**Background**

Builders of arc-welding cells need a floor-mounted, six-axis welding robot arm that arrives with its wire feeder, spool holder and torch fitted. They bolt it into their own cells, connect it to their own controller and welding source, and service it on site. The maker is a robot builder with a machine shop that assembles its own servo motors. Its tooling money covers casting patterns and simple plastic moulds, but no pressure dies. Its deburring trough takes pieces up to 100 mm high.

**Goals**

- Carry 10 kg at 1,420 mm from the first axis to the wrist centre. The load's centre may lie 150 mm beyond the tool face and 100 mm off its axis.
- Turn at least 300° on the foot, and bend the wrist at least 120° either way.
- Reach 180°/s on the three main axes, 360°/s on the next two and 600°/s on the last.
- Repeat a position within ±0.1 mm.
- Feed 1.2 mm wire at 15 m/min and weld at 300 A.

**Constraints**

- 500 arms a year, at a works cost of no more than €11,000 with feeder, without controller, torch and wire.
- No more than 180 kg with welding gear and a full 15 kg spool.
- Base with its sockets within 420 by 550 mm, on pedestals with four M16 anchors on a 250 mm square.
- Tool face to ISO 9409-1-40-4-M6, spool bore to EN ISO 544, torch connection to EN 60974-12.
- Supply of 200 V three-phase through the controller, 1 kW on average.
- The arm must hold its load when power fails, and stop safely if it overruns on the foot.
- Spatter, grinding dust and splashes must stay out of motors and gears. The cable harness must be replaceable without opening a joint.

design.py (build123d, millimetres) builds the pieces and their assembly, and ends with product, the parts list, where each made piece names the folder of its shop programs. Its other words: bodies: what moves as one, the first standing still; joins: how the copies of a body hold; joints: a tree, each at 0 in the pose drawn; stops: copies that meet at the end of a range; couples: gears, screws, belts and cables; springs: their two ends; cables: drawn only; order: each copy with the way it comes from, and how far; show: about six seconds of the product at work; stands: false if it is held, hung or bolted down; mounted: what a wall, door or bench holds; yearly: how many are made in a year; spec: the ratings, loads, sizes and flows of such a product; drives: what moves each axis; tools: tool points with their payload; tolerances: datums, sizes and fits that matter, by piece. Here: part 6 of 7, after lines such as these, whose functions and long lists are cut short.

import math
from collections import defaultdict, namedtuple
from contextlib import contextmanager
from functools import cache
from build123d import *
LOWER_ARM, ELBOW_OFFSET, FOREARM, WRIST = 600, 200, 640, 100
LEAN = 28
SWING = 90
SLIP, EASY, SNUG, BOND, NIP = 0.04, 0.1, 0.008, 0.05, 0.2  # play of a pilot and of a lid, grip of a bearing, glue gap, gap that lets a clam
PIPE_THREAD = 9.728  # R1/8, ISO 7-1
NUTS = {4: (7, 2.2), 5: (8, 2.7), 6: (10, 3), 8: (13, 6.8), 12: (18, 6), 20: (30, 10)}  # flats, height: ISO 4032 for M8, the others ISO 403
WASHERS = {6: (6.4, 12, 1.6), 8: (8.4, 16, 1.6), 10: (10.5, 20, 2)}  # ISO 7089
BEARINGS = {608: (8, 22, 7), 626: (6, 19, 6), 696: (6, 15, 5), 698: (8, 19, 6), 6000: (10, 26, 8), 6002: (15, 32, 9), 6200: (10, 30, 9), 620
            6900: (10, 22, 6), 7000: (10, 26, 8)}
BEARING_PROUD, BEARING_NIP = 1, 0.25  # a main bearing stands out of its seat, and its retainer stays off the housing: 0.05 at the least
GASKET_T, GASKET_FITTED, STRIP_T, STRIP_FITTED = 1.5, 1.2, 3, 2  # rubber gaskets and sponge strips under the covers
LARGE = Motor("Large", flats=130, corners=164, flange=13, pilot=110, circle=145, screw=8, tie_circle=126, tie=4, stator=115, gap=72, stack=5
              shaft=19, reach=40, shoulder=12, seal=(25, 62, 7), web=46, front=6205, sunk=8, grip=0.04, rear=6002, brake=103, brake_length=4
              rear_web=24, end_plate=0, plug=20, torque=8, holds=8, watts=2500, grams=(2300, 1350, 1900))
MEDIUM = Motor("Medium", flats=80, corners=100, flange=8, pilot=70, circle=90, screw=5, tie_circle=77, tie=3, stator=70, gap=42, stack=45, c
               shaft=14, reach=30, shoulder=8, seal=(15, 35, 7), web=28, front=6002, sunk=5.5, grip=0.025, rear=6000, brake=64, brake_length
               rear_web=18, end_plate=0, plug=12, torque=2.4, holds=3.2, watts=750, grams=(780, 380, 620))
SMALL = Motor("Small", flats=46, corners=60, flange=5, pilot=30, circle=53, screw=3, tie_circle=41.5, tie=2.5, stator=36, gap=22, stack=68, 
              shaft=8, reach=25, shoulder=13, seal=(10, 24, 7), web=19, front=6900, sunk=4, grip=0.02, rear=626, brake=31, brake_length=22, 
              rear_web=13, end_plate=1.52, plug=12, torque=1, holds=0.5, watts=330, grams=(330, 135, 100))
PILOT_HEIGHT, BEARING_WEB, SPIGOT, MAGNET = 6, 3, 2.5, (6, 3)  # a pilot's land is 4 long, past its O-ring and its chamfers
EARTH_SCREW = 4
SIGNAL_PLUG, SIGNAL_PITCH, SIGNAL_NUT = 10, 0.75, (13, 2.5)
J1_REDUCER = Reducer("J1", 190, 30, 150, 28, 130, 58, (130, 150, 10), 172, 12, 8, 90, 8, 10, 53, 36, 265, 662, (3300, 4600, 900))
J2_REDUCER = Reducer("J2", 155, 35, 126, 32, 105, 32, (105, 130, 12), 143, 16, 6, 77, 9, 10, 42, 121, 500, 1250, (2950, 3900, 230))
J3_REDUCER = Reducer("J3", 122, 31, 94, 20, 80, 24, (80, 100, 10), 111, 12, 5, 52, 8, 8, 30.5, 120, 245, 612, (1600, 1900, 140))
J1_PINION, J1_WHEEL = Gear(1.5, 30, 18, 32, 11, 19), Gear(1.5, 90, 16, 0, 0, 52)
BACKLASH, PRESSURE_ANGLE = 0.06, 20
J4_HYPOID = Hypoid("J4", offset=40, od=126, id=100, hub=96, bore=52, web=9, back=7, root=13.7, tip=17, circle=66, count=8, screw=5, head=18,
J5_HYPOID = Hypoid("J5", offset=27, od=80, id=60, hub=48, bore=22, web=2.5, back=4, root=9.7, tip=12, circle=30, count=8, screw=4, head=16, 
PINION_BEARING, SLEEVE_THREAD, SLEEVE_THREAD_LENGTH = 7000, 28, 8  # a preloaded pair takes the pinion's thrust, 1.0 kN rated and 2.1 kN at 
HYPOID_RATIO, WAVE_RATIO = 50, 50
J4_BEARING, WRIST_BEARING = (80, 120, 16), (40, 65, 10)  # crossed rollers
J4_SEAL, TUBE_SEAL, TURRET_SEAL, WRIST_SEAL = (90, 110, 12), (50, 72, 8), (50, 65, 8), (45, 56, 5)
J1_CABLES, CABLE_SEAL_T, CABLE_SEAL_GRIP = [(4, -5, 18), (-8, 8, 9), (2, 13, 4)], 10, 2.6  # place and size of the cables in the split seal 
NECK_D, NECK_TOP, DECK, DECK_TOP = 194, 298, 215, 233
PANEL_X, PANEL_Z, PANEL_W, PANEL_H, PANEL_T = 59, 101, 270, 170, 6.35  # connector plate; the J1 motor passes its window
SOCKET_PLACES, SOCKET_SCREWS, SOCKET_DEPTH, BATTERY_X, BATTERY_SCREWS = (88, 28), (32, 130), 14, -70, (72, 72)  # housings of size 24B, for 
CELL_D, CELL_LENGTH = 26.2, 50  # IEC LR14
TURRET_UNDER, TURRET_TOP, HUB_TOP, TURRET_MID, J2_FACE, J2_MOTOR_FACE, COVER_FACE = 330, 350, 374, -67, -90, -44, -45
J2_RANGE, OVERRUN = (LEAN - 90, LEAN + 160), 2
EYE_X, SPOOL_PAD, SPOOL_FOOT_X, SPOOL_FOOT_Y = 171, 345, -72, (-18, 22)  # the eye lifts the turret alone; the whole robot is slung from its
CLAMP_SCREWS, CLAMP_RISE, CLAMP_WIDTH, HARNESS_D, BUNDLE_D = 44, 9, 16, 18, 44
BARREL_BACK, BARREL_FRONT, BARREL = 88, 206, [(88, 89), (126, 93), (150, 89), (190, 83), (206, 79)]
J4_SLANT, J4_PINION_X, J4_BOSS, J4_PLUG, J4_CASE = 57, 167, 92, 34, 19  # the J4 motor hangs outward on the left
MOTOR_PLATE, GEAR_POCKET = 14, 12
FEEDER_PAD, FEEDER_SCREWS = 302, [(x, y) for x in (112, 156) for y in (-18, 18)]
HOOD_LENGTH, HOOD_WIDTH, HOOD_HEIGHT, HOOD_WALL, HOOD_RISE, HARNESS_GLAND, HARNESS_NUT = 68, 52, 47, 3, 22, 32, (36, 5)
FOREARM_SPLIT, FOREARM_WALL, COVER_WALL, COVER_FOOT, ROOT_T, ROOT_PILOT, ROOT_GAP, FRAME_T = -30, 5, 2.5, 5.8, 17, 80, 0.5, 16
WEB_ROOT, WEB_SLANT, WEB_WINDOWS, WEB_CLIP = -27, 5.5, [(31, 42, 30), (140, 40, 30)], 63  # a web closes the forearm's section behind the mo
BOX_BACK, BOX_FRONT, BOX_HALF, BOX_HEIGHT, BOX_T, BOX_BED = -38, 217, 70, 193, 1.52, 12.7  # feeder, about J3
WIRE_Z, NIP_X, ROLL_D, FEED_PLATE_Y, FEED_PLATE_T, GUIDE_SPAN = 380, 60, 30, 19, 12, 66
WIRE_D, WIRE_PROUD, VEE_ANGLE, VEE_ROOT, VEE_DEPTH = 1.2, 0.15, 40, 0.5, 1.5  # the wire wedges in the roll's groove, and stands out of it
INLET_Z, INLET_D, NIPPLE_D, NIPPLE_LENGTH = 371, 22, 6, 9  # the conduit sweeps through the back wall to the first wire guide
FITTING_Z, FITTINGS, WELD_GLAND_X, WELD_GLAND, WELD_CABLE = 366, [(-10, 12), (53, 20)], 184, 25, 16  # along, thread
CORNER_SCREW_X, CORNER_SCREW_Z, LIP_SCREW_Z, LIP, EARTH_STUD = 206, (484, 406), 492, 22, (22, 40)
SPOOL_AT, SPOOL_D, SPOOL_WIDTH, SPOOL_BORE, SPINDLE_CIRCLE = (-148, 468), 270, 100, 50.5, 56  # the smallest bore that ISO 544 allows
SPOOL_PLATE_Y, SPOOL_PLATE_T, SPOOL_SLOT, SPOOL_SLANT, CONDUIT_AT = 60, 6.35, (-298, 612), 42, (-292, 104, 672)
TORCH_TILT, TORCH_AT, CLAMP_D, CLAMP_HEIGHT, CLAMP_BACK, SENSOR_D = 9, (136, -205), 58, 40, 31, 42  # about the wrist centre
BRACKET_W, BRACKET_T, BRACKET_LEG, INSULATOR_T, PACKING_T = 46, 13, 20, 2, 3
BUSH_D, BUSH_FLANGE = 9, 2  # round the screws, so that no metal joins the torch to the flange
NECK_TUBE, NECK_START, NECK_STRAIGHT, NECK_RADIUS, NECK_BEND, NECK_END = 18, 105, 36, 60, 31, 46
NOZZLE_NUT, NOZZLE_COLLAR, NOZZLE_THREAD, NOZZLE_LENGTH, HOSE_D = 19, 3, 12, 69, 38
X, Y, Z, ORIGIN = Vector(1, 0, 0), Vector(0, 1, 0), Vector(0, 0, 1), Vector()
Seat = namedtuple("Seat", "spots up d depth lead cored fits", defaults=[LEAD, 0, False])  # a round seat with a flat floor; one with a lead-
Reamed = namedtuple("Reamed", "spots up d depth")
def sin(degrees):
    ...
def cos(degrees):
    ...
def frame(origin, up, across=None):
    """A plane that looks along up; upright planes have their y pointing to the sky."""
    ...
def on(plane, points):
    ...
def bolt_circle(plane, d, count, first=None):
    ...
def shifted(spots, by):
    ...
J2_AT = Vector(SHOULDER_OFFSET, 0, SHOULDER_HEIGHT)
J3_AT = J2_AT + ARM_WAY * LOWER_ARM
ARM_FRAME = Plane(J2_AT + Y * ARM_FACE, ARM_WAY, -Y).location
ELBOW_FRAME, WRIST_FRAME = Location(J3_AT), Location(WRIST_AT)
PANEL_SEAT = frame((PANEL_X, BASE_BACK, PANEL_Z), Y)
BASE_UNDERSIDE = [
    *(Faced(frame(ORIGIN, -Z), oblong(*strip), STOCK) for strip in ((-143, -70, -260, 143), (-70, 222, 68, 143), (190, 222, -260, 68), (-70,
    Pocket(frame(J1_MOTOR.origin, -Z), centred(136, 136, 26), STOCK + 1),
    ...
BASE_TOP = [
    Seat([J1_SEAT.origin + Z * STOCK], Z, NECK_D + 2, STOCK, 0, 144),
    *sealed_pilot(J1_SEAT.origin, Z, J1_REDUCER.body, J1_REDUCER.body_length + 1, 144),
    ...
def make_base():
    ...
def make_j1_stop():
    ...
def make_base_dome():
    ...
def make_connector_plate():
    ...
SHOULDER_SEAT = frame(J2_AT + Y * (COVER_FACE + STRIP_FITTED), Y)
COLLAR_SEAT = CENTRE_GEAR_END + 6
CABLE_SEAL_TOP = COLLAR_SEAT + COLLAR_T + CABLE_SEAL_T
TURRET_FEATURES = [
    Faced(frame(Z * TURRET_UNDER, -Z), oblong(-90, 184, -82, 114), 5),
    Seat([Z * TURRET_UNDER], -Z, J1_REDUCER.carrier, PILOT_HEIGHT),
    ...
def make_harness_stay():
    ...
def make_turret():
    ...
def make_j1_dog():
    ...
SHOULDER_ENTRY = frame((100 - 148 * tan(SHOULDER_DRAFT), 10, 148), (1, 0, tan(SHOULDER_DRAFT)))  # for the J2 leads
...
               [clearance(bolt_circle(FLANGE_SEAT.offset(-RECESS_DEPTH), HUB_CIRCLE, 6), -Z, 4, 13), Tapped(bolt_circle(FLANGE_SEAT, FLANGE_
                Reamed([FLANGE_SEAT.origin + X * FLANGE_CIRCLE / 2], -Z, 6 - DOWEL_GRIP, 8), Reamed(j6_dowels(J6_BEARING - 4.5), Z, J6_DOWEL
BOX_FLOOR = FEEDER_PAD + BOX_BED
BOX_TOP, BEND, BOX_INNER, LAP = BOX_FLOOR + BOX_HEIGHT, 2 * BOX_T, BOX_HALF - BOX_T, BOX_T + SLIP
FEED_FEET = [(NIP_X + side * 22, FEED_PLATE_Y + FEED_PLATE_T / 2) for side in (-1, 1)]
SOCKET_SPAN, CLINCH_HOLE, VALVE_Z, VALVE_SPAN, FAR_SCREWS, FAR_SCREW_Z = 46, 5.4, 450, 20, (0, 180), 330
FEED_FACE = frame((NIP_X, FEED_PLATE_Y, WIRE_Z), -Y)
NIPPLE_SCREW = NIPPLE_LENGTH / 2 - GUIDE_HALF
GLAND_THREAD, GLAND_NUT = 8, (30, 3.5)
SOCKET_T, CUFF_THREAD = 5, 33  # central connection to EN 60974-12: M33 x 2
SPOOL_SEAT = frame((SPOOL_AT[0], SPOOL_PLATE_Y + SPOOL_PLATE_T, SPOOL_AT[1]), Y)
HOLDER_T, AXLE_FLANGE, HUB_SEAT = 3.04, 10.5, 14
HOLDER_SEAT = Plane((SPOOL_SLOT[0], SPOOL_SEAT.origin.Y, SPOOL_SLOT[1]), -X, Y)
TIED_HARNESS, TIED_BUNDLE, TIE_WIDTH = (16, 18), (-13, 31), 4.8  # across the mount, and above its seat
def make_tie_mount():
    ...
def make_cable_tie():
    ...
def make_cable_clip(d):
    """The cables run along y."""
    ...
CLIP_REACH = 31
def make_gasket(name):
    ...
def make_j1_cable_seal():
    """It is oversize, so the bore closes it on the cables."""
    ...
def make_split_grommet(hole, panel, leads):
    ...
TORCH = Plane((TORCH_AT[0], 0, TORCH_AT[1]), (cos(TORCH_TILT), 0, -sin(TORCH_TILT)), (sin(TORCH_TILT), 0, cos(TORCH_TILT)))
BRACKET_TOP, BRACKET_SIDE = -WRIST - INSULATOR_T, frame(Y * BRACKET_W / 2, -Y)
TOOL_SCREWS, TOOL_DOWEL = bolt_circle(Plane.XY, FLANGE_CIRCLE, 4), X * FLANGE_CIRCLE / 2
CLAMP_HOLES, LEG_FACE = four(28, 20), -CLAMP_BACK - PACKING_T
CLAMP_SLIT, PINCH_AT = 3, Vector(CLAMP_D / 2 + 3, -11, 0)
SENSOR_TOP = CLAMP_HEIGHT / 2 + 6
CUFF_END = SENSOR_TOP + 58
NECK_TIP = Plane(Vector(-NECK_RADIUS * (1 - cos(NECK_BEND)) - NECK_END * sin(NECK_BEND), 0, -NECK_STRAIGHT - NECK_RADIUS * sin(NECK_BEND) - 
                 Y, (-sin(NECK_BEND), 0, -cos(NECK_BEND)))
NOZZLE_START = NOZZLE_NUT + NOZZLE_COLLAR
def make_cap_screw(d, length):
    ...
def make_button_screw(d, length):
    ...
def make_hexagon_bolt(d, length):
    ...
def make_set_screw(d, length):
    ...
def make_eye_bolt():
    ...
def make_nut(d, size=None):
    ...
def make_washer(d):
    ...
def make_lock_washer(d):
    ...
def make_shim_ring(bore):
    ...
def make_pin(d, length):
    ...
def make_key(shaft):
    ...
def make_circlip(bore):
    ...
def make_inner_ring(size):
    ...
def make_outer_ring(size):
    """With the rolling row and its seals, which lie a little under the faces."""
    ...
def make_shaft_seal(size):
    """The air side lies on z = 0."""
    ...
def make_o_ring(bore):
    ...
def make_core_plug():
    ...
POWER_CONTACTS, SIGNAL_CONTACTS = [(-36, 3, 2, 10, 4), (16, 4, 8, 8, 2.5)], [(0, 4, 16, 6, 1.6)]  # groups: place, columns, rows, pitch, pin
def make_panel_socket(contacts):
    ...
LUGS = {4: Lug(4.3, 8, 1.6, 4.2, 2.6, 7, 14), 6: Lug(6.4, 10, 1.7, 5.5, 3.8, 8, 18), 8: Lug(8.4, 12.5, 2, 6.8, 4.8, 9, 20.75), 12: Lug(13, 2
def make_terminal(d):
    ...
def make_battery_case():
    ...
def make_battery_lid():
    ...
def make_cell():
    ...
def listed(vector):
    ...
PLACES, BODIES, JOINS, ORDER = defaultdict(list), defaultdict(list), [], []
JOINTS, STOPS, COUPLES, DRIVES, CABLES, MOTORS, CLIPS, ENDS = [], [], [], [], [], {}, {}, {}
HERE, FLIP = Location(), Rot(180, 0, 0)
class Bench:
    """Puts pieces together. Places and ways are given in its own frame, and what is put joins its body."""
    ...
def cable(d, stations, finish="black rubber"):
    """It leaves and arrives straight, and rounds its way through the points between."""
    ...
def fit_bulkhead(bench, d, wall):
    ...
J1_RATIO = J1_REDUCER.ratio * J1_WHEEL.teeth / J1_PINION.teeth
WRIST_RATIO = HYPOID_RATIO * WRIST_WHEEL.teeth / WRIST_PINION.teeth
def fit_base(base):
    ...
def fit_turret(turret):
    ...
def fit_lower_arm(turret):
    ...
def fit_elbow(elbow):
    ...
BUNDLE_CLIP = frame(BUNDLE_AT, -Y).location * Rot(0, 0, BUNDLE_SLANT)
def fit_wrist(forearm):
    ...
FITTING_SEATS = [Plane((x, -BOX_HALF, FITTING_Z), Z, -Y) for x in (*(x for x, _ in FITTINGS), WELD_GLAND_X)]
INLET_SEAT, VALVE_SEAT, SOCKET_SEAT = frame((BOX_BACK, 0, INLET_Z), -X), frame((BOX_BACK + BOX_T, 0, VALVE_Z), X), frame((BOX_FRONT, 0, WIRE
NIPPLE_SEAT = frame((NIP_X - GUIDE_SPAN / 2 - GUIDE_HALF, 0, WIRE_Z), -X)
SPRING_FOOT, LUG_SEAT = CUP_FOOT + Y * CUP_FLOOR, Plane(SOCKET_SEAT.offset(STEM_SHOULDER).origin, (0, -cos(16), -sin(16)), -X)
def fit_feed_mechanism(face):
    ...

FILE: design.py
def fit_feeder(elbow):
    floor, near_screws = Plane.XY.offset(BOX_FLOOR + BOX_T), [Vector(CORNER_SCREW_X, -BOX_HALF, z) for z in CORNER_SCREW_Z]
    far_screws, lip_screw = [Vector(x, BOX_HALF, FAR_SCREW_Z) for x in FAR_SCREWS], [Vector(BOX_FRONT, 0, LIP_SCREW_Z)]

    def clinch(bench, spots, up, sheet, through=BEND):
        bench.standard("Clinch nut", "CLINCH M4", shifted(spots, up * through), up, 30, press=sheet)

    with elbow.group("feeder") as feeder:
        tray = feeder.put("Feeder tray", BOX_FLOOR)
        clinch(feeder, near_screws, Y, tray, BOX_T + LAP)
        clinch(feeder, far_screws, -Y, tray)
        clinch(feeder, bolt_circle(SOCKET_SEAT, SOCKET_SPAN, 2), -X, tray, BOX_T)
        feeder.screws(4, 8, near_screws, -Y, "Button screw")
        feeder.grommet(INLET_SEAT, tray)
        for seat, (_, d) in zip(FITTING_SEATS, FITTINGS):
            fit_bulkhead(feeder.at(seat), d, BOX_T)
        gland = feeder.at(FITTING_SEATS[-1])
        gland.put("Cable gland", travel=60)
        gland.put("Gland nut", Pos(0, 0, -BOX_T) * FLIP, -Z, 30)
        feeder.at(SOCKET_SEAT).put("Torch socket")
        feeder.screws(4, 10, bolt_circle(SOCKET_SEAT.offset(SOCKET_T), SOCKET_SPAN, 2), X, "Button screw")
        feeder.at(LUG_SEAT).put("Welding terminal", travel=100)
        feeder.at(LUG_SEAT).standard("Nut M12, thread lock", "ISO4035 M12x1", [Z * LUGS[12].t], travel=100)
        feeder.put("Gas valve", VALVE_SEAT, Y)
        feeder.screws(4, 8, bolt_circle(VALVE_SEAT.offset(-BOX_T), VALVE_SPAN, 2, 0), -X, "Button screw")
        feeder.put("Feeder bed", FEEDER_PAD, -Z)
        with feeder.at(FEED_FACE).group("feed mechanism", Y) as face:
            fit_feed_mechanism(face)
        feeder.screws(6, 20, on(Plane.XY.offset(FEEDER_PAD + 6.2), FEED_FEET), -Z)
        ENDS["feeder"] = feeder.at(Plane(on(floor, [EARTH_STUD])[0], -X, Z)).earth("Feeder earth terminal", 8, 50)
        feeder.nuts(8, [Vector(*EARTH_STUD, FEEDER_PAD)], -Z)
        feeder.at(NIPPLE_SEAT).put("Conduit nipple", way=[Z * (NIPPLE_LENGTH + 3), Y * 40, X * 30, Y * 120])
        feeder.at(FEED_FACE).screws(4, 5, [Vector(NIPPLE_SCREW - GUIDE_SPAN / 2, (NIPPLE_D - SLIP) / 2 + 5, FEED_PLATE_Y)], Y, "Set screw")
    elbow.screws(6, 25, on(floor, FEEDER_SCREWS))
    with elbow.group("feeder lid") as aside:
        clinch(aside, lip_screw, -X, aside.put("Feeder lid", Pos(0, 0, BOX_TOP) * FLIP))
    elbow.step([elbow.lay("Thumb screw", frame(spot, Y)) for spot in far_screws], Y, 30)
    elbow.screws(4, 8, lip_screw, X, "Button screw", lock=False)
    elbow.at(SOCKET_SEAT).put("Torch plug", SOCKET_T)


def fit_spool(turret):
    with turret.group("spool bracket", -X) as aside:
        aside.put("Spool bracket", SPOOL_PAD)
        axle = aside.at(SPOOL_SEAT)
        pair = axle.step([axle.lay("Spool axle"), axle.lay("Spool hub", body="spool")])
        axle.hinge("spool", holds_by=pair)
        axle.screws(6, 16, bolt_circle(Plane.XY.offset(-SPOOL_PLATE_T), SPINDLE_CIRCLE, 3, 90), -Z)
        holder = aside.at(HOLDER_SEAT)
        holder.put("Conduit holder")
        holder.screws(8, 20, [Z * -SPOOL_PLATE_T], -Z)
        holder.nuts(8, [Z * HOLDER_T])
        fit_bulkhead(aside.at(CONDUIT_AT), 12, HOLDER_T)
    turret.screws(8, 20, [Vector(SPOOL_FOOT_X, y, SPOOL_PAD + SPOOL_PLATE_T) for y in SPOOL_FOOT_Y])
    spool = turret.at(SPOOL_SEAT, "spool")
    spool.put("Wire spool", HUB_SEAT)
    spool.put("Spool nut", HUB_SEAT + SPOOL_WIDTH)


def fit_insulated_screws(bench, spots, length):
    bench.step([bench.lay("Insulating bush", spot) for spot in spots], -Z, 30)
    bench.washers(6, shifted(spots, Z * -BUSH_FLANGE), -Z)
    bench.screws(6, length, shifted(spots, Z * (-BUSH_FLANGE - WASHERS[6][2])), -Z)


def fit_torch(flange):
    flange.put("Insulator", BRACKET_TOP, -Z)
    with flange.group("torch", -Z) as aside:
        aside.put("Torch bracket", BRACKET_SIDE)
        torch = aside.at(TORCH)
        torch.put("Clamp insulator", Plane.YZ.offset(LEG_FACE), X)
        clamp = torch.put("Torch clamp", -CLAMP_HEIGHT / 2, X)
        fit_insulated_screws(torch.at(Plane.YZ.offset(LEG_FACE - BRACKET_LEG)), on(Plane.XY, CLAMP_HOLES), 35)
        sensor = torch.put("Shock sensor", way=-Z, clamp=clamp)
        torch.screws(5, 20, [PINCH_AT], -Y)
        torch.put("Cable nut", SENSOR_TOP)
        torch.put("Hose cuff", SENSOR_TOP + 22)
        torch.put("Torch neck", -NECK_START, -Z, clamp=sensor)  # by a collet inside the bought body, which is not drawn
        tip = torch.at(-NECK_START).at(NECK_TIP)
        tip.put("Contact tip")
        tip.put("Nozzle insulator", NOZZLE_START)
        tip.put("Gas nozzle", NOZZLE_START)
    fit_insulated_screws(flange.at(BRACKET_TOP - BRACKET_T), TOOL_SCREWS, 25)


BASE, TURRET, ARM = Bench(HERE, "base", ORDER), Bench(HERE, "turret", ORDER), Bench(HERE, "lower arm", ORDER)
ELBOW, FOREARM_BENCH, TOOL = Bench(ELBOW_FRAME, "elbow", ORDER), Bench(WRIST_FRAME, "forearm", ORDER), Bench(WRIST_FRAME, "flange", ORDER)
BASE.at(NECK_TOP).hinge("J1", "turret", range=[-170 - SWING, 170 - SWING])
TURRET.at(J2_AT).hinge("J2", "lower arm", Y, range=list(J2_RANGE))
# The bare robot's range. Near both ends the feeder would meet the shoulder, so the controller is given closer limits while it is fitted
ARM.at(J3_AT).hinge("J3", "elbow", Y, range=[-265 - LEAN, 180 - LEAN])
ELBOW.at((J4_FRONT, 0, ELBOW_OFFSET)).hinge("J4", "forearm", X, range=[-200, 200])
FOREARM_BENCH.hinge("J5", "head", Y, range=[-140 - 90, 140 - 90])  # likewise: past -75 this torch's hose bends on less than three diameters, and at -202 its cuff meets the forearm
FOREARM_BENCH.at(body="head").hinge("J6", "flange", range=[-360, 360])
fit_base(BASE)
fit_turret(TURRET)
fit_lower_arm(TURRET)
fit_elbow(ELBOW)
fit_wrist(FOREARM_BENCH)
fit_feeder(ELBOW)
fit_spool(TURRET)
fit_torch(TOOL)

# ================================================================ drives
EFFICIENCY, SPUR_EFFICIENCY, SLIDING_FRICTION, OVERLOAD = 0.8, 0.95, 0.08, 3


def hypoid_efficiency(h):
    """The pinion's one tooth slides like a worm's: 0.56 for J4 and 0.47 for J5, with their spur gears and seals."""
    lead = math.atan(h.lead / math.pi / (h.head - h.tip + h.root))
    return SPUR_EFFICIENCY * math.tan(lead) / math.tan(lead + math.atan(SLIDING_FRICTION / cos(PRESSURE_ANGLE)))


# The amplifiers' current limits keep each axis within what its gears bear.
for joint, m, ratio, efficiency, limit, speed in (
        ("J1", LARGE, J1_RATIO, EFFICIENCY, (J1_REDUCER.rated, J1_REDUCER.peak), 225), ("J2", LARGE, J2_REDUCER.ratio, EFFICIENCY, (J2_REDUCER.rated, J2_REDUCER.peak), 205),
        ("J3", MEDIUM, J3_REDUCER.ratio, EFFICIENCY, (J3_REDUCER.rated, J3_REDUCER.peak), 225), ("J4", SMALL, WRIST_RATIO, hypoid_efficiency(J4_HYPOID), (31, 93), 420),
        ("J5", SMALL, WRIST_RATIO, hypoid_efficiency(J5_HYPOID), (30, 60), 420), ("J6", SMALL, WAVE_RATIO, 0.65, (16, 34), 700)):
    torque = round(m.torque * ratio * efficiency)
    DRIVES.append({"joint": joint, "by": [MOTORS[joint].stator, MOTORS[joint].rotor], "rated": min(torque, limit[0]), "peak": min(OVERLOAD * torque, limit[1]),
                   "speed": speed, "brake": True, **({"with": "J5"} if joint == "J6" else {})})
DRIVES.append({"joint": "wire feed", "by": ["Feed motor-1", "Feed motor shaft-1"], "rated": 1.2, "peak": 3, "speed": 1200})
COUPLES.append({"follows": "pressure roll", "drive": "wire feed", "between": ["Bearing 6200 outer ring-1", "Feed roll-1"], "friction": True})

# ================================================================ cables
# The controller and the welding source stand in cabinets of their own. Supply, at the two sockets of the connector plate:
#   power socket, 200 V three-phase from six servo amplifiers: J1 and J2 (0.65 N m/A, 162 V at 4130 rpm) limited to 20 A, on 40 A contacts; J3 13 A, J4 to J6 (0.52 N m/A) 5 A, on 16 A contacts;
#     the controller has their breaker, and its stop button opens their contactor
#   power socket, 24 V 3 A from the controller's brake outputs: a pair in each motor lead; the brakes close when it fails
#   power socket, earth: a core in each motor lead, to the socket's shell and the motor's earth screw; a wire each to the plate, the base, the turret, the lower arm and the elbow,
#     and one through J4 to the forearm and on to the wrist; a second bolt on the plate takes the outer earth lead. Every terminal's land is masked from paint and anodising
#   signal socket, 5 V 0.5 A and RS-485 from the amplifiers' encoder inputs: one signal lead to each encoder board; 6 V from the four cells joins each lead here, and keeps the turn counts on 60 uA
#   signal socket, 24 V from the controller's hand-broken input: one lead to the socket on the elbow and on to the shock sensor, which stops the arm
# The welding bundle brings the welding current (350 A), the gas, the feeder's earth, and 24 V 3 A for the feed motor and the gas valve from the welding source, which has their fuses.
POWER_LEADS = {"J1": 9, "J2": 9, "J3": 7, "J4": 5, "J5": 5, "J6": 5}  # cores of 1.5, 0.75 and 0.34 mm2
SIGNAL_LEAD, BONDING_WIRE = 4, 2.5
PANEL, CABLE_COVER, HOOD = (bench.at(seat.offset(GASKET_FITTED)) for bench, seat in ((BASE, PANEL_SEAT), (ELBOW, SLOPE), (ELBOW, HOOD_SEAT)))
MOUNTS = [ARM.at(ARM_FRAME).at(seat) for seat in CLAMP_SEATS]


def wire_motor(joint, power, signal):
    cable(POWER_LEADS[joint], power + MOTORS[joint].power)
    cable(SIGNAL_LEAD, signal + MOTORS[joint].signal)


def from_socket(k, x, z):
    return PANEL.run((SOCKET_PLACES[k] + x, z, PANEL_T - SOCKET_DEPTH), (SOCKET_PLACES[k] + x, z, -24))


def through_j1(k):
    x, y, _ = J1_CABLES[k]
    return BASE.run((x - 8, y + 8, 172), (x, y, DECK), (x, y, DECK + 20)) + TURRET.run((x, y, COLLAR_SEAT), (x, y, CABLE_SEAL_TOP))


def from_harness(out, up):
    """A lead leaves the sheath, and turns through the hood on a quarter circle."""
    r, start = HOOD_RISE + out, 10 - HOOD_LENGTH / 2
    return HOOD.run((start - 4, up, r), *((start + r * sin(a), up, r * cos(a)) for a in (0, 30, 60, 90)))


def held(clip, way, x=0, z=0):
    return CLIPS[clip].run((x, -7 * way, z), (x, 7 * way, z))


def through_j4(y, z):
    """From the elbow's clip the leads loop up and over into the spindle, so that J4 twists a long run of them."""
    return (from_harness(y, -z) + ELBOW.run((152, y - 16, 82 - z), (122 - z, y - 30, 120), (124 - z, y - 46, 160)) + held("elbow", -1, y, z)
            + ELBOW.run((127 - z, -54 + y, 238 - y), (101 - z, -14, 230 - y), (114, -y, 203 - z), (138, -y, ELBOW_OFFSET - z))
            + FOREARM_BENCH.run((ROOT_X + ROOT_T, -y, -z)) + FOREARM_BENCH.at(WEB).run((WEB_WINDOWS[0][0], -z, y - 2)) + held("forearm", -1, -z, y))


def tied(seats, place):
    return [station for seat in seats for station in seat.run((-12, *place), (12, *place))]


def to_j2(k):
    x, y, _ = J2_GROMMET[2][k]
    return TURRET.run((-10, 32, 430 - x), (2, 92, 462 + x)) + TURRET.at(SHOULDER_SEAT).at(SHOULDER_ENTRY).run((x, y, 4), (x, y, -4))


def to_j4(dy):
    cover = ELBOW.at(J4_DRIVE.offset(J4_CASE + MOTOR_PLATE + GASKET_FITTED)).at(J4_ENTRY)
    return (from_harness(-dy, -6) + ELBOW.run((152, -15 - dy, 66), (124, -16 - dy, 34)) + CABLE_COVER.at(SLOPE_ENTRY).run((0, -dy, -10), (0, -dy, 4))
            + ELBOW.run((176, 22, -20 + dy), (166, 175, 24 + dy)) + cover.run((-28, dy, 32), (0, dy, 5), (0, dy, -3)))


wire_motor("J1", from_socket(0, 0, -42) + BASE.run((20, 140, 50), (100, 70, 47)), from_socket(1, 0, -42) + BASE.run((55, 140, 40), (86, 50, 38)))
wire_motor("J2", from_socket(0, 0, 24) + held("J2", 1, -2) + BASE.run((-62, 66, 122)) + through_j1(1) + to_j2(0) + TURRET.run((90, 120, 473), (122, 128, 508), (164, 127, 516)),
           from_socket(1, 0, 36) + held("J2", 1, 4.5) + BASE.run((-48, 64, 141)) + through_j1(2) + to_j2(1) + TURRET.run((86, 119, 452), (116, 130, 450)))
wire_motor("J3", from_harness(4, -2) + ELBOW.run((155, -13, 74), (70, -8, 20), (37, 10, 27), (31, 27, 37), (30, 62, 41)),
           from_harness(-6, -2) + ELBOW.run((150, -20, 68), (70, -12, -20), (38, 8, -32), (34, 30, -35), (28, 68, -41), (8, 90, -34)))
wire_motor("J4", to_j4(4), to_j4(-4))
wire_motor("J5", through_j4(-2.6, -2.6), through_j4(2.6, -2.6))
wire_motor("J6", through_j4(-2.6, 2.6), through_j4(2.6, 2.6))
cable(3, from_socket(1, -8, -15) + PANEL.run((-20, -8, -75), (BATTERY_X, 0, -60), (BATTERY_X, 0, PANEL_T - CELL_LENGTH)))
cable(12, from_socket(1, 0, 0) + BASE.run((-27, 177, 100), (-72, 150, 100)))  # the harness's signal branch
for end, way in (("plate", from_socket(0, -10, 38) + PANEL.run((40, 22, -52), (-10, 14, -28))), ("base", from_socket(0, 0, 48) + BASE.run((0, 215, 177))),
                 ("turret", TURRET.run((4, -5, HUB_TOP), (16, 6, 391), (38, 40, 388))), ("lower arm", MOUNTS[0].run((20, *TIED_HARNESS)) + ARM.at(ARM_FRAME).run((244, 122, 6))),
                 ("elbow", from_harness(0, -7) + ELBOW.run((155, -16, 66), (131, -16, 36)) + CABLE_COVER.at(SLOPE_ENTRY).run((6, 0, -10), (6, 0, 4)) + ELBOW.run((178, 15, 4), (184, 34, 48)))):
    cable(SIGNAL_LEAD, way + ENDS[end], "green plastic")
cable(BONDING_WIRE, through_j4(0, 0) + ENDS["forearm"], "green plastic")
cable(BONDING_WIRE, ENDS["forearm"][::-1] + FOREARM_BENCH.at(WEB).run((WEB_CLIP + 34, -5, 3), (180, 3, 5), (228, 25, 10)) + ENDS["wrist"], "green plastic")

# The harness for J3 to J6 rises through J1, loops round J2 and J3, and parts inside the elbow.
cable(HARNESS_D, from_socket(0, 0, 0) + held("base", -1) + BASE.run((-57, 40, 107)) + through_j1(0)
      + TURRET.run((-10, -6, 414), (-41, -39, 449)) + held("turret", 1) + TURRET.run((-32, -162, 424), (23, -189, 384))
      + ARM.run((107, -196, 368), (135, -204, 382), (166, -236, 442), (133, -268, 487), (57, -257, 508), (-5, -200, 508), (-35, -163, 539)) + tied(MOUNTS, TIED_HARNESS)
      + ARM.at(J3_AT).run((-71, -185, -64), (-44, -214, -21), (2, -220, 9)) + ELBOW.run((57, -198, 28), (110, -165, 38), (150, -153, 49), (192, -119, 69))
      + HOOD.at(HOOD_ENTRY).run(Z * 28, Z * 20, Z * -10))
# The bundle stands off the arm at J3, so that it slips across the hub and does not wind round it
CLIP, LOOP_TIE = ELBOW.at(BUNDLE_CLIP).at(CLIP_REACH), frame((39, -193, 352), (2, -1, 0))
cable(BUNDLE_D, BASE.run((-130, 420, BUNDLE_D / 2), (-130, 330, BUNDLE_D / 2), (-128, 190, 101), (-119, 60, 247)) + TURRET.run((-114, -55, 350), (-65, -126, 378), (-8, -171, 359))
      + TURRET.at(LOOP_TIE).run(Z * -6, Z * 6) + ARM.run((104, -262, 383), (88, -290, 436), (38, -268, 486)) + tied(MOUNTS[:1], TIED_BUNDLE) + ARM.run((-143, -205, 684)) + tied(MOUNTS[1:], TIED_BUNDLE)
      + ARM.at(J3_AT).run((-76, -208, -58), (-56, -245, 14))
      + ELBOW.run((-30, -224, 74), (20, -125, 104)) + CLIP.run(X * -14, X * 14), "black cloth")

cable(3, TURRET.run(*(bolt_circle(LOOP_TIE, BUNDLE_D + 3, 12) * 2)[:13]), "white plastic")
for seat, d, finish, start, points in zip(FITTING_SEATS, (9, 11, WELD_CABLE), ("#d9c9a0 plastic", "#e6d8c3 plastic", "black rubber"), ((8, -8), (8, 6), (-9, 0)),
                                          ([(136, -111, 207), (117, -120, 240), (60, -128, 289), (33, -146, 321)], [(150, -118, 207), (126, -141, 278), (85, -155, 341)],
                                           [(180, -131, 201), (211, -173, 264), (205, -167, 336)])):
    inside = ELBOW.at(seat).run(Z * -GLAND_THREAD) + ELBOW.at(LUG_SEAT).run(*((LUGS[12].end + k, 0, LUGS[12].tube / 2) for k in (3, 0)))  # the 50 mm2 welding cable keeps its sheath through the gland
    cable(d, CLIP.run((14, *start), (20, *start)) + ELBOW.run(*points) + ELBOW.at(seat).run(Z * 30, Z * 24) + inside * (d == WELD_CABLE), finish)
# The conduit is 1720 long, and its ends are 1480 apart at the farthest
cable(11, TURRET.at(CONDUIT_AT).run(Z * 24, Z * 34) + TURRET.run((-306, 104, 750), (-370, 129, 796), (-426, 227, 800), (-508, 383, 788), (-544, 519, 752), (-459, 573, 716), (-377, 539, 736))
      + ARM.run((-319, 457, 809), (-299, 316, 950)) + ELBOW.run((-167, 199, 102), (-147, 91, 205), (-105, 10, 282), (-72, 0, 341), INLET_SEAT.origin) + ELBOW.at(NIPPLE_SEAT).run(Z * 20, Z * 16), "#e8483a plastic")
cable(HOSE_D, ELBOW.at(SOCKET_SEAT).run(Z * (SOCKET_T + 62), Z * 180) + ELBOW.run((532, 0, 374), (630, 0, 356)) + FOREARM_BENCH.run((71, 0, 109), (127, 0, 46))
      + TOOL.run((157, 0, -19)) + TOOL.at(TORCH).run(Z * (CUFF_END + 30), Z * CUFF_END), "black corrugated plastic")
cable(SIGNAL_LEAD, ELBOW.run((284, -10, 398), (258, -20, 418), (235, -30, 423), (227, -50, 398), (224, -62, 290), (232, -84, 200), (240, -48, 110), (232, -14, 44)) + ENDS["shock sensor"])  # from the shock sensor, out of the hose
cable(SIGNAL_LEAD, TOOL.at(TORCH).at(SENSOR_TOP).run((18, 7, 0), (21, 6, 14), (24, 4, 25)))  # and into it
cable(SIGNAL_LEAD, from_harness(4, 5) + ELBOW.run((152, -6, 74), (135, -2, 42)) + CABLE_COVER.at(TOOL_SOCKET).run(Z * -14, Z * -SIGNAL_PLUG / 2))
for start, points in ((1, [(74, -30, 362), (150, -20, 358), (190, 10, 359), (187, 43, 360), (NIP_X + 94.4, 47.5, 365)]), (1, [(50, -31, 384), (30, -16, 466), (-13.5, 0, 478)]),
                      (0, [(-12, -38, 382), (-16, -52, 425), (-20.5, -42, 447), (-20.5, -27, VALVE_Z)])):
    cable(SIGNAL_LEAD, ELBOW.at(FITTING_SEATS[start]).run(Z * (-NUTS[FITTINGS[start][1]][1] - 5), Z * -18) + ELBOW.run(*points))  # feed motor, valve coil, gas
cable(SIGNAL_LEAD, ELBOW.run((-20.5, 27, VALVE_Z), (-18, 42, VALVE_Z), (60, 45, 440), (170, 10, 420), (196, 0, WIRE_Z + 12)))  # gas to the torch socket
cable(SIGNAL_LEAD, ELBOW.at(FITTING_SEATS[1]).run(Z * -15, Z * -18) + ELBOW.run((30, -24, 340), (-18, 4, 322), (-20, 32, 320)) + ENDS["feeder"], "green plastic")
# The wire is drawn only off the spool and through the feeder; it runs on inside the conduit and the hose
cable(WIRE_D, TURRET.run((SPOOL_AT[0] - 105, CONDUIT_AT[1], SPOOL_AT[1] - 36), (-284, CONDUIT_AT[1], 580)) + TURRET.at(CONDUIT_AT).run(Z * -20, Z * 24), "copper")
cable(WIRE_D, ELBOW.at(NIPPLE_SEAT).run(Z * 16) + ELBOW.run((BOX_FRONT + SOCKET_T + 62, 0, WIRE_Z)), "copper")

# ================================================================ close tolerances
# With all play, the spur gears' centres stray by 0.14 at the most; 0.165 would take up their backlash.
DOWEL_ZONE, BORE_ZONE, LINK_ZONE, FACE_BAND, LINK_BAND = 0.025, 0.04, 0.06, 0.02, 0.03
PILOTS = [ROOT_PILOT, *(m.pilot for m in (LARGE, MEDIUM, SMALL)), *(r.carrier for r in (J1_REDUCER, J2_REDUCER, J3_REDUCER))]


def drawing(features=(), bores=(), faces=(), bore_zone=BORE_ZONE, face_band=FACE_BAND):
    """It holds all dowel holes, the bores of these diameters, and the faces through these points."""
    def axes(holes, zone):
        return [{"at": listed(spot - hole.up * min(3, hole.depth / 2)), "d": hole.d, "position": zone, **({"size": "H8"} if hole.d in PILOTS else {})} for hole in holes for spot in hole.spots]

    return {"general": "ISO 2768-mK", "features": [*axes([f for f in features if isinstance(f, Reamed)], DOWEL_ZONE),
                                                   *axes([f for f in features if isinstance(f, Seat) and (f.lead or f.fits) and round(f.d) in bores], bore_zone),
                                                   *({"at": listed(point), "place": face_band} for point in faces)]}


def nip_faces(seat, bearing, depth=None):
    """The face that a retainer is screwed to, and the shoulder of the bearing's outer ring."""
    return on(seat, [(bearing[1] / 2 + 5, 0, 0), (bearing[1] / 2 - 1, 0, -(depth or bearing[2] - BEARING_PROUD))])


TOLERANCES = {
    "Base": drawing(BASE_UNDERSIDE + BASE_TOP, [LARGE.pilot, J1_REDUCER.body]),
    "Turret": drawing(TURRET_FEATURES, [J1_REDUCER.carrier, J2_REDUCER.body, LARGE.pilot], bore_zone=LINK_ZONE),
    "Lower arm": drawing(ARM_FEATURES, [J2_REDUCER.carrier], bore_zone=LINK_ZONE),
    "Elbow housing": drawing(ELBOW_FEATURES + ELBOW_DRIVE, [J3_REDUCER.carrier, MEDIUM.pilot, J4_BEARING[1], J4_PLUG], nip_faces(along_j4(BARREL_FRONT), J4_BEARING), LINK_ZONE, LINK_BAND),
    "J4 ring": drawing(faces=nip_faces(frame(ORIGIN, -Z), J4_BEARING, BEARING_PROUD - BEARING_NIP)),
    "J4 spindle": drawing(SPINDLE.features),
    "J4 pinion housing": drawing(PINION_HOUSING.features, [BEARINGS[PINION_BEARING][1]]),
    "J4 motor plate": drawing(J4_PLATE.features, [SMALL.pilot]),
    "Forearm": drawing([f for f in FOREARM_FEATURES if isinstance(f, Seat)], [ROOT_PILOT], bore_zone=LINK_ZONE),
    "Wrist motor plate": drawing(WRIST_PLATE.features, [SMALL.pilot]),
    "Wrist housing": drawing(WRIST_FEATURES, [WRIST_BEARING[1], *(BEARINGS[size][1] for size in (PINION_BEARING, 6900, 6800))], nip_faces(J5_SEAT, WRIST_BEARING)),
    "Wrist head": drawing(HEAD_FEATURES, [WRIST_BEARING[1], WRIST_SEAL[0], BEARINGS[608][1], BEARINGS[696][1]], nip_faces(NOSE_SEAT, WRIST_BEARING)),
    "Bearing retainer": drawing(faces=nip_faces(frame(ORIGIN, -Z), WRIST_BEARING, BEARING_PROUD - BEARING_NIP)),
    "J5 hub": drawing(J5_HUB.features),
    "J6 hub": drawing(J6_HUB.features),
    "Tool flange": drawing(FLANGE.features),
    **{f"{m.name} motor housing": {"general": "ISO 2768-mK", "features": [{"at": [(m.pilot - SLIP) / 2, 0, PILOT_HEIGHT / 2], "size": "h7"}]} for m in (LARGE, MEDIUM, SMALL)},
    "together": [["J6 hub", "Tool flange"]],  # the hub guides the reamer into the flange, and the two stay a pair
}

if __name__ == "__main__":
    assembly = Compound(children=[
        *[place * piece for piece in [make_base()] for place in PLACES["Base"]],  # Base
        *[place * piece for piece in [make_shaft_seal((50, 72, 8))] for place in PLACES["Shaft seal 50x72x8"]],  # Shaft seal 50x72x8
        *[place * piece for piece in [make_o_ring(150)] for place in PLACES["O-ring 150"]],  # O-ring 150
        *[place * piece for piece in [make_reducer_case(J1_REDUCER)] for place in PLACES["J1 reducer case"]],  # J1 reducer case
        *[place * piece for piece in [make_reducer_carrier(J1_REDUCER)] for place in PLACES["J1 reducer carrier"]],  # J1 reducer carrier
        *[place * piece for piece in [make_centre_gear()] for place in PLACES["J1 reducer input"]],  # J1 reducer input
        *[place * piece for piece in [make_shaft_seal((130, 150, 10))] for place in PLACES["Shaft seal 130x150x10"]],  # Shaft seal 130x150x10
        *[place * piece for piece in [make_pin(8, 20)] for place in PLACES["Hard dowel 8x20"]],  # Hard dowel 8x20
        *[place * piece for piece in [make_o_ring(124)] for place in PLACES["O-ring 124"]],  # O-ring 124
        *[place * piece for piece in [make_gear(J1_WHEEL)] for place in PLACES["J1 wheel"]],  # J1 wheel
        *[place * piece for piece in [make_cap_screw(5, 20)] for place in PLACES["Screw M5x20, thread lock"]],  # Screw M5x20, thread lock
        *[place * piece for piece in [make_cap_screw(8, 35)] for place in PLACES["Screw M8x35, thread lock"]],  # Screw M8x35, thread lock
        *[place * piece for piece in [make_o_ring(110)] for place in PLACES["O-ring 110"]],  # O-ring 110
        *[place * piece for piece in [make_motor_housing(LARGE)] for place in PLACES["Large motor housing"]],  # Large motor housing
        *[place * piece for piece in [make_stator(LARGE)] for place in PLACES["Large stator"]],  # Large stator
        *[place * piece for piece in [make_motor_shaft(LARGE)] for place in PLACES["Large motor shaft"]],  # Large motor shaft
        *[place * piece for piece in [make_rotor(LARGE)] for place in PLACES["Large rotor"]],  # Large rotor
        *[place * piece for piece in [make_key(19)] for place in PLACES["Key 6"]],  # Key 6
        *[place * piece for piece in [make_outer_ring(BEARINGS[6205])] for place in PLACES["Bearing 6205 outer ring"]],  # Bearing 6205 outer ring
        *[place * piece for piece in [make_inner_ring(BEARINGS[6205])] for place in PLACES["Bearing 6205 inner ring"]],  # Bearing 6205 inner ring
        *[place * piece for piece in [make_circlip(52)] for place in PLACES["Circlip 52"]],  # Circlip 52
        *[place * piece for piece in [make_shaft_seal((25, 62, 7))] for place in PLACES["Shaft seal 25x62x7"]],  # Shaft seal 25x62x7
        *[place * piece for piece in [make_brake_housing(LARGE)] for place in PLACES["Large brake housing"]],  # Large brake housing
        *[place * piece for piece in [make_wave_washer(LARGE)] for place in PLACES["Large wave washer"]],  # Large wave washer
        *[place * piece for piece in [make_outer_ring(BEARINGS[6002])] for place in PLACES["Bearing 6002 outer ring"]],  # Bearing 6002 outer ring
        *[place * piece for piece in [make_inner_ring(BEARINGS[6002])] for place in PLACES["Bearing 6002 inner ring"]],  # Bearing 6002 inner ring
        *[place * piece for piece in [make_brake(LARGE)] for place in PLACES["Large brake"]],  # Large brake
        *[place * piece for piece in [make_brake_hub(LARGE)] for place in PLACES["Large brake hub"]],  # Large brake hub
        *[place * piece for piece in [make_cap_screw(5, 45)] for place in PLACES["Screw M5x45, thread lock"]],  # Screw M5x45, thread lock
        *[place * piece for piece in [make_angled_socket(20)] for place in PLACES["Power socket M20"]],  # Power socket M20
        *[place * piece for piece in [make_lock_washer(4)] for place in PLACES["Lock washer M4"]],  # Lock washer M4
        *[place * piece for piece in [make_cap_screw(4, 40)] for place in PLACES["Screw M4x40"]],  # Screw M4x40
        *[place * piece for piece in [make_terminal(EARTH_SCREW)] for place in PLACES["Small earth terminal"]],  # Small earth terminal
        *[place * piece for piece in [make_cap_screw(4, 8)] for place in PLACES["Screw M4x8"]],  # Screw M4x8
        *[place * piece for piece in [make_pin(*MAGNET)] for place in PLACES["Encoder magnet"]],  # Encoder magnet
        *[place * piece for piece in [make_encoder_board()] for place in PLACES["Encoder board"]],  # Encoder board
        *[place * piece for piece in [make_o_ring(40)] for place in PLACES["O-ring 40"]],  # O-ring 40
        *[place * piece for piece in [make_encoder_cap()] for place in PLACES["Encoder cap"]],  # Encoder cap
        *[place * piece for piece in [make_angled_socket(SIGNAL_PLUG)] for place in PLACES["Signal socket"]],  # Signal socket
        *[place * piece for piece in [make_nut(SIGNAL_PLUG, SIGNAL_NUT)] for place in PLACES["Socket nut"]],  # Socket nut
        *[place * piece for piece in [make_cap_screw(2.5, 8)] for place in PLACES["Screw M2.5x8"]],  # Screw M2.5x8
        *[place * piece for piece in [make_gear(J1_PINION)] for place in PLACES["J1 pinion"]],  # J1 pinion
        *[place * piece for piece in [make_pinion_washer()] for place in PLACES["Pinion washer"]],  # Pinion washer
        *[place * piece for piece in [make_cap_screw(6, 16)] for place in PLACES["Screw M6x16, thread lock"]],  # Screw M6x16, thread lock
        *[place * piece for piece in [make_cap_screw(8, 25)] for place in PLACES["Screw M8x25, thread lock"]],  # Screw M8x25, thread lock
        *[place * piece for piece in [make_set_screw(PIPE_THREAD, 8)] for place in PLACES["Grease plug"]],  # Grease plug
        *[place * piece for piece in [make_j1_stop()] for place in PLACES["J1 stop"]],  # J1 stop
        *[place * piece for piece in [make_set_screw(8, 16)] for place in PLACES["Set screw M8x16, thread lock"]],  # Set screw M8x16, thread lock
        *[place * piece for piece in [make_cable_clip(18)] for place in PLACES["Cable clip 18"]],  # Cable clip 18
        *[place * piece for piece in [make_cap_screw(5, 10)] for place in PLACES["Screw M5x10, thread lock"]],  # Screw M5x10, thread lock
        *[place * piece for piece in [make_cable_clip(13)] for place in PLACES["Cable clip 13"]],  # Cable clip 13
        *[place * piece for piece in [make_terminal(6)] for place in PLACES["Earth terminal"]],  # Earth terminal
        *[place * piece for piece in [make_lock_washer(6)] for place in PLACES["Lock washer M6"]],  # Lock washer M6
        *[place * piece for piece in [make_hexagon_bolt(6, 10)] for place in PLACES["Bolt M6x10"]],  # Bolt M6x10
        *[place * piece for piece in [make_gasket("Dome gasket")] for place in PLACES["Dome gasket"]],  # Dome gasket
        *[place * piece for piece in [make_base_dome()] for place in PLACES["Base dome"]],  # Base dome
        *[place * piece for piece in [make_cap_screw(6, 20)] for place in PLACES["Screw M6x20, thread lock"]],  # Screw M6x20, thread lock
        *[place * piece for piece in [make_hexagon_bolt(6, 8)] for place in PLACES["Bolt M6x8, thread lock"]],  # Bolt M6x8, thread lock
        *[place * piece for piece in [make_gasket("Connector plate gasket")] for place in PLACES["Connector plate gasket"]],  # Connector plate gasket
        *[place * piece for piece in [make_connector_plate()] for place in PLACES["Connector plate"]],  # Connector plate
        *[place * piece for piece in [make_panel_socket(POWER_CONTACTS)] for place in PLACES["Power panel socket"]],  # Power panel socket
        *[place * piece for piece in [make_cap_screw(4, 10)] for place in PLACES["Screw M4x10, thread lock"]],  # Screw M4x10, thread lock
        *[place * piece for piece in [make_panel_socket(SIGNAL_CONTACTS)] for place in PLACES["Signal panel socket"]],  # Signal panel socket
        *[place * piece for piece in [make_battery_case()] for place in PLACES["Battery case"]],  # Battery case
        *[place * piece for piece in [make_cell()] for place in PLACES["Battery"]],  # Battery
        *[place * piece for piece in [make_battery_lid()] for place in PLACES["Battery lid"]],  # Battery lid
        *[place * piece for piece in [make_cap_screw(5, 16)] for place in PLACES["Screw M5x16"]],  # Screw M5x16
        *[place * piece for piece in [make_hexagon_bolt(6, 8)] for place in PLACES["Bolt M6x8"]],  # Bolt M6x8
        *[place * piece for piece in [make_set_screw(10, 10)] for place in PLACES["Set screw M10x10, thread lock"]],  # Set screw M10x10, thread lock
        *[place * piece for piece in [make_cap_screw(5, 16)] for place in PLACES["Screw M5x16, thread lock"]],  # Screw M5x16, thread lock
        *[place * piece for piece in [make_turret()] for place in PLACES["Turret"]],  # Turret
        *[place * piece for piece in [make_shaft_seal((50, 65, 8))] for place in PLACES["Shaft seal 50x65x8"]],  # Shaft seal 50x65x8
        *[place * piece for piece in [make_o_ring(65)] for place in PLACES["O-ring 65"]],  # O-ring 65
        *[place * piece for piece in [make_j1_dog()] for place in PLACES["J1 dog"]],  # J1 dog
        *[place * piece for piece in [make_cap_screw(6, 12)] for place in PLACES["Screw M6x12, thread lock"]],  # Screw M6x12, thread lock
        *[place * piece for piece in [make_eye_bolt()] for place in PLACES["Eye bolt"]],  # Eye bolt
        *[place * piece for piece in [make_washer(10)] for place in PLACES["Hard washer M10"]],  # Hard washer M10
        *[place * piece for piece in [make_cap_screw(10, 40)] for place in PLACES["Screw M10x40, thread lock"]],  # Screw M10x40, thread lock
        *[place * piece for piece in [make_j1_guide_tube()] for place in PLACES["J1 guide tube"]],  # J1 guide tube
        *[place * piece for piece in [make_j1_cable_seal()] for place in PLACES["J1 cable seal"]],  # J1 cable seal
        *[place * piece for piece in [make_hexagon_bolt(8, 10)] for place in PLACES["Bolt M8x10, thread lock"]],  # Bolt M8x10, thread lock
        *[place * piece for piece in [make_harness_stay()] for place in PLACES["Harness stay"]],  # Harness stay
        *[place * piece for piece in [make_cap_screw(5, 12)] for place in PLACES["Screw M5x12, thread lock"]],  # Screw M5x12, thread lock
        *[place * piece for piece in [make_nut(5)] for place in PLACES["Nut M5, thread lock"]],  # Nut M5, thread lock
        *[place * piece for piece in [make_o_ring(126)] for place in PLACES["O-ring 126"]],  # O-ring 126
        *[place * piece for piece in [make_lower_arm()] for place in PLACES["Lower arm"]],  # Lower arm
        *[place * piece for piece in [make_core_plug()] for place in PLACES["Core plug"]],  # Core plug
        *[place * piece for piece in [make_reducer_case(J2_REDUCER)] for place in PLACES["J2 reducer case"]],  # J2 reducer case
        *[place * piece for piece in [make_reducer_carrier(J2_REDUCER)] for place in PLACES["J2 reducer carrier"]],  # J2 reducer carrier
        *[place * piece for piece in [make_reducer_input(J2_REDUCER, LARGE, J2_MOUTH)] for place in PLACES["J2 reducer input"]],  # J2 reducer input
        *[place * piece for piece in [make_shaft_seal((105, 130, 12))] for place in PLACES["Shaft seal 105x130x12"]],  # Shaft seal 105x130x12
        *[place * piece for piece in [make_o_ring(99)] for place in PLACES["O-ring 99"]],  # O-ring 99
        *[place * piece for piece in [make_cap_screw(10, 70)] for place in PLACES["Screw M10x70, thread lock"]],  # Screw M10x70, thread lock
        *[place * piece for piece in [make_j2_stopper()] for place in PLACES["J2 stopper"]],  # J2 stopper
        *[place * piece for piece in [make_cap_screw(6, 35)] for place in PLACES["Screw M6x35, thread lock"]],  # Screw M6x35, thread lock
        *[place * piece for piece in [make_o_ring(94)] for place in PLACES["O-ring 94"]],  # O-ring 94
        *[place * piece for piece in [make_reducer_case(J3_REDUCER)] for place in PLACES["J3 reducer case"]],  # J3 reducer case
        *[place * piece for piece in [make_reducer_carrier(J3_REDUCER)] for place in PLACES["J3 reducer carrier"]],  # J3 reducer carrier
        *[place * piece for piece in [make_reducer_input(J3_REDUCER, MEDIUM, J3_MOUTH)] for place in PLACES["J3 reducer input"]],  # J3 reducer input
        *[place * piece for piece in [make_shaft_seal((80, 100, 10))] for place in PLACES["Shaft seal 80x100x10"]],  # Shaft seal 80x100x10
        *[place * piece for piece in [make_o_ring(74)] for place in PLACES["O-ring 74"]],  # O-ring 74
        *[place * piece for piece in [make_cap_screw(5, 35)] for place in PLACES["Screw M5x35, thread lock"]],  # Screw M5x35, thread lock
        *[place * piece for piece in [make_tie_mount()] for place in PLACES["Tie mount"]],  # Tie mount
        *[place * piece for piece in [make_cable_tie()] for place in PLACES["Cable tie"]],  # Cable tie
        *[place * piece for piece in [make_washer(6)] for place in PLACES["Hard washer M6"]],  # Hard washer M6
        *[place * piece for piece in [make_cap_screw(6, 50)] for place in PLACES["Screw M6x50, thread lock"]],  # Screw M6x50, thread lock
        *[place * piece for piece in [make_shoulder_cover()] for place in PLACES["Shoulder cover"]],  # Shoulder cover
        *[place * piece for piece in [make_shoulder_cover_strip()] for place in PLACES["Shoulder cover strip"]],  # Shoulder cover strip
        *[place * piece for piece in [make_split_grommet(*J2_GROMMET)] for place in PLACES["Split grommet 32x2"]],  # Split grommet 32x2
        *[place * piece for piece in [make_button_screw(4, 10)] for place in PLACES["Button screw M4x10"]],  # Button screw M4x10
        *[place * piece for piece in [make_elbow_housing()] for place in PLACES["Elbow housing"]],  # Elbow housing
        *[place * piece for piece in [make_washer(8)] for place in PLACES["Hard washer M8"]],  # Hard washer M8
        *[place * piece for piece in [make_cap_screw(8, 30)] for place in PLACES["Screw M8x30, thread lock"]],  # Screw M8x30, thread lock
        *[place * piece for piece in [make_o_ring(70)] for place in PLACES["O-ring 70"]],  # O-ring 70
        *[place * piece for piece in [make_motor_housing(MEDIUM)] for place in PLACES["Medium motor housing"]],  # Medium motor housing
        *[place * piece for piece in [make_stator(MEDIUM)] for place in PLACES["Medium stator"]],  # Medium stator
        *[place * piece for piece in [make_motor_shaft(MEDIUM)] for place in PLACES["Medium motor shaft"]],  # Medium motor shaft
        *[place * piece for piece in [make_rotor(MEDIUM)] for place in PLACES["Medium rotor"]],  # Medium rotor
        *[place * piece for piece in [make_key(14)] for place in PLACES["Key 5"]],  # Key 5
        *[place * piece for piece in [make_circlip(32)] for place in PLACES["Circlip 32"]],  # Circlip 32
        *[place * piece for piece in [make_shaft_seal((15, 35, 7))] for place in PLACES["Shaft seal 15x35x7"]],  # Shaft seal 15x35x7
        *[place * piece for piece in [make_brake_housing(MEDIUM)] for place in PLACES["Medium brake housing"]],  # Medium brake housing
        *[place * piece for piece in [make_wave_washer(MEDIUM)] for place in PLACES["Medium wave washer"]],  # Medium wave washer
        *[place * piece for piece in [make_outer_ring(BEARINGS[6000])] for place in PLACES["Bearing 6000 outer ring"]],  # Bearing 6000 outer ring
        *[place * piece for piece in [make_inner_ring(BEARINGS[6000])] for place in PLACES["Bearing 6000 inner ring"]],  # Bearing 6000 inner ring
        *[place * piece for piece in [make_brake(MEDIUM)] for place in PLACES["Medium brake"]],  # Medium brake
        *[place * piece for piece in [make_brake_hub(MEDIUM)] for place in PLACES["Medium brake hub"]],  # Medium brake hub
        *[place * piece for piece in [make_cap_screw(3, 35)] for place in PLACES["Screw M3x35, thread lock"]],  # Screw M3x35, thread lock
        *[place * piece for piece in [make_angled_socket(12)] for place in PLACES["Power socket M12"]],  # Power socket M12
        *[place * piece for piece in [make_lock_washer(3)] for place in PLACES["Lock washer M3"]],  # Lock washer M3
        *[place * piece for piece in [make_cap_screw(3, 30)] for place in PLACES["Screw M3x30"]],  # Screw M3x30
        *[place * piece for piece in [make_gasket("J3 cover gasket")] for place in PLACES["J3 cover gasket"]],  # J3 cover gasket
        *[place * piece for piece in [make_j3_motor_cover()] for place in PLACES["J3 motor cover"]],  # J3 motor cover
        *[place * piece for piece in [make_cap_screw(4, 10)] for place in PLACES["Screw M4x10"]],  # Screw M4x10
        *[place * piece for piece in [make_outer_ring(J4_BEARING)] for place in PLACES["Roller bearing 80 outer ring"]],  # Roller bearing 80 outer ring
        *[place * piece for piece in [make_inner_ring(J4_BEARING)] for place in PLACES["Roller bearing 80 inner ring"]],  # Roller bearing 80 inner ring
        *[place * piece for piece in [make_o_ring(120)] for place in PLACES["O-ring 120"]],  # O-ring 120
        *[place * piece for piece in [make_j4_ring()] for place in PLACES["J4 ring"]],  # J4 ring
        *[place * piece for piece in [make_shaft_seal((90, 110, 12))] for place in PLACES["Shaft seal 90x110x12"]],  # Shaft seal 90x110x12
        *[place * piece for piece in [make_cap_screw(5, 25)] for place in PLACES["Screw M5x25, thread lock"]],  # Screw M5x25, thread lock
        *[place * piece for piece in [make_j4_spindle()] for place in PLACES["J4 spindle"]],  # J4 spindle
        *[place * piece for piece in [make_pin(5, 16)] for place in PLACES["Hard dowel 5x16"]],  # Hard dowel 5x16

        *[place * piece for piece in [make_j4_guide_tube()] for place in PLACES["J4 guide tube"]],  # J4 guide tube
        *[place * piece for piece in [make_o_ring(48)] for place in PLACES["O-ring 48"]],  # O-ring 48
        *[place * piece for piece in [make_forearm()] for place in PLACES["Forearm"]],  # Forearm
        *[place * piece for piece in [make_o_ring(80)] for place in PLACES["O-ring 80"]],  # O-ring 80
        *[place * piece for piece in [make_shim_ring(80)] for place in PLACES["Shim ring 80"]],  # Shim ring 80
        *[place * piece for piece in [make_hypoid_ring(J4_HYPOID)] for place in PLACES["J4 hypoid ring"]],  # J4 hypoid ring
        *[place * piece for piece in [make_cap_screw(5, 65)] for place in PLACES["Screw M5x65, thread lock"]],  # Screw M5x65, thread lock
        *[place * piece for piece in [make_o_ring(135)] for place in PLACES["O-ring 135"]],  # O-ring 135
        *[place * piece for piece in [make_j4_partition()] for place in PLACES["J4 partition"]],  # J4 partition
        *[place * piece for piece in [make_cap_screw(4, 12)] for place in PLACES["Screw M4x12, thread lock"]],  # Screw M4x12, thread lock
        *[place * piece for piece in [make_o_ring(34)] for place in PLACES["O-ring 34"]],  # O-ring 34
        *[place * piece for piece in [make_j4_pinion_housing()] for place in PLACES["J4 pinion housing"]],  # J4 pinion housing
        *[place * piece for piece in [make_pin(5, 16)] for place in PLACES["Dowel 5x16"]],  # Dowel 5x16
        *[place * piece for piece in [make_hypoid_pinion(J4_HYPOID)] for place in PLACES["J4 hypoid pinion"]],  # J4 hypoid pinion
        *[place * piece for piece in [make_outer_ring(BEARINGS[7000])] for place in PLACES["Bearing 7000 outer ring"]],  # Bearing 7000 outer ring
        *[place * piece for piece in [make_inner_ring(BEARINGS[7000])] for place in PLACES["Bearing 7000 inner ring"]],  # Bearing 7000 inner ring
        *[place * piece for piece in [make_bearing_sleeve(J4_HYPOID)] for place in PLACES["J4 bearing sleeve"]],  # J4 bearing sleeve
        *[place * piece for piece in [make_outer_ring(BEARINGS[6900])] for place in PLACES["Bearing 6900 outer ring"]],  # Bearing 6900 outer ring
        *[place * piece for piece in [make_inner_ring(BEARINGS[6900])] for place in PLACES["Bearing 6900 inner ring"]],  # Bearing 6900 inner ring
        *[place * piece for piece in [make_key(8)] for place in PLACES["Key 2"]],  # Key 2
        *[place * piece for piece in [make_clamp_sleeve(J4_HYPOID)] for place in PLACES["J4 clamp sleeve"]],  # J4 clamp sleeve
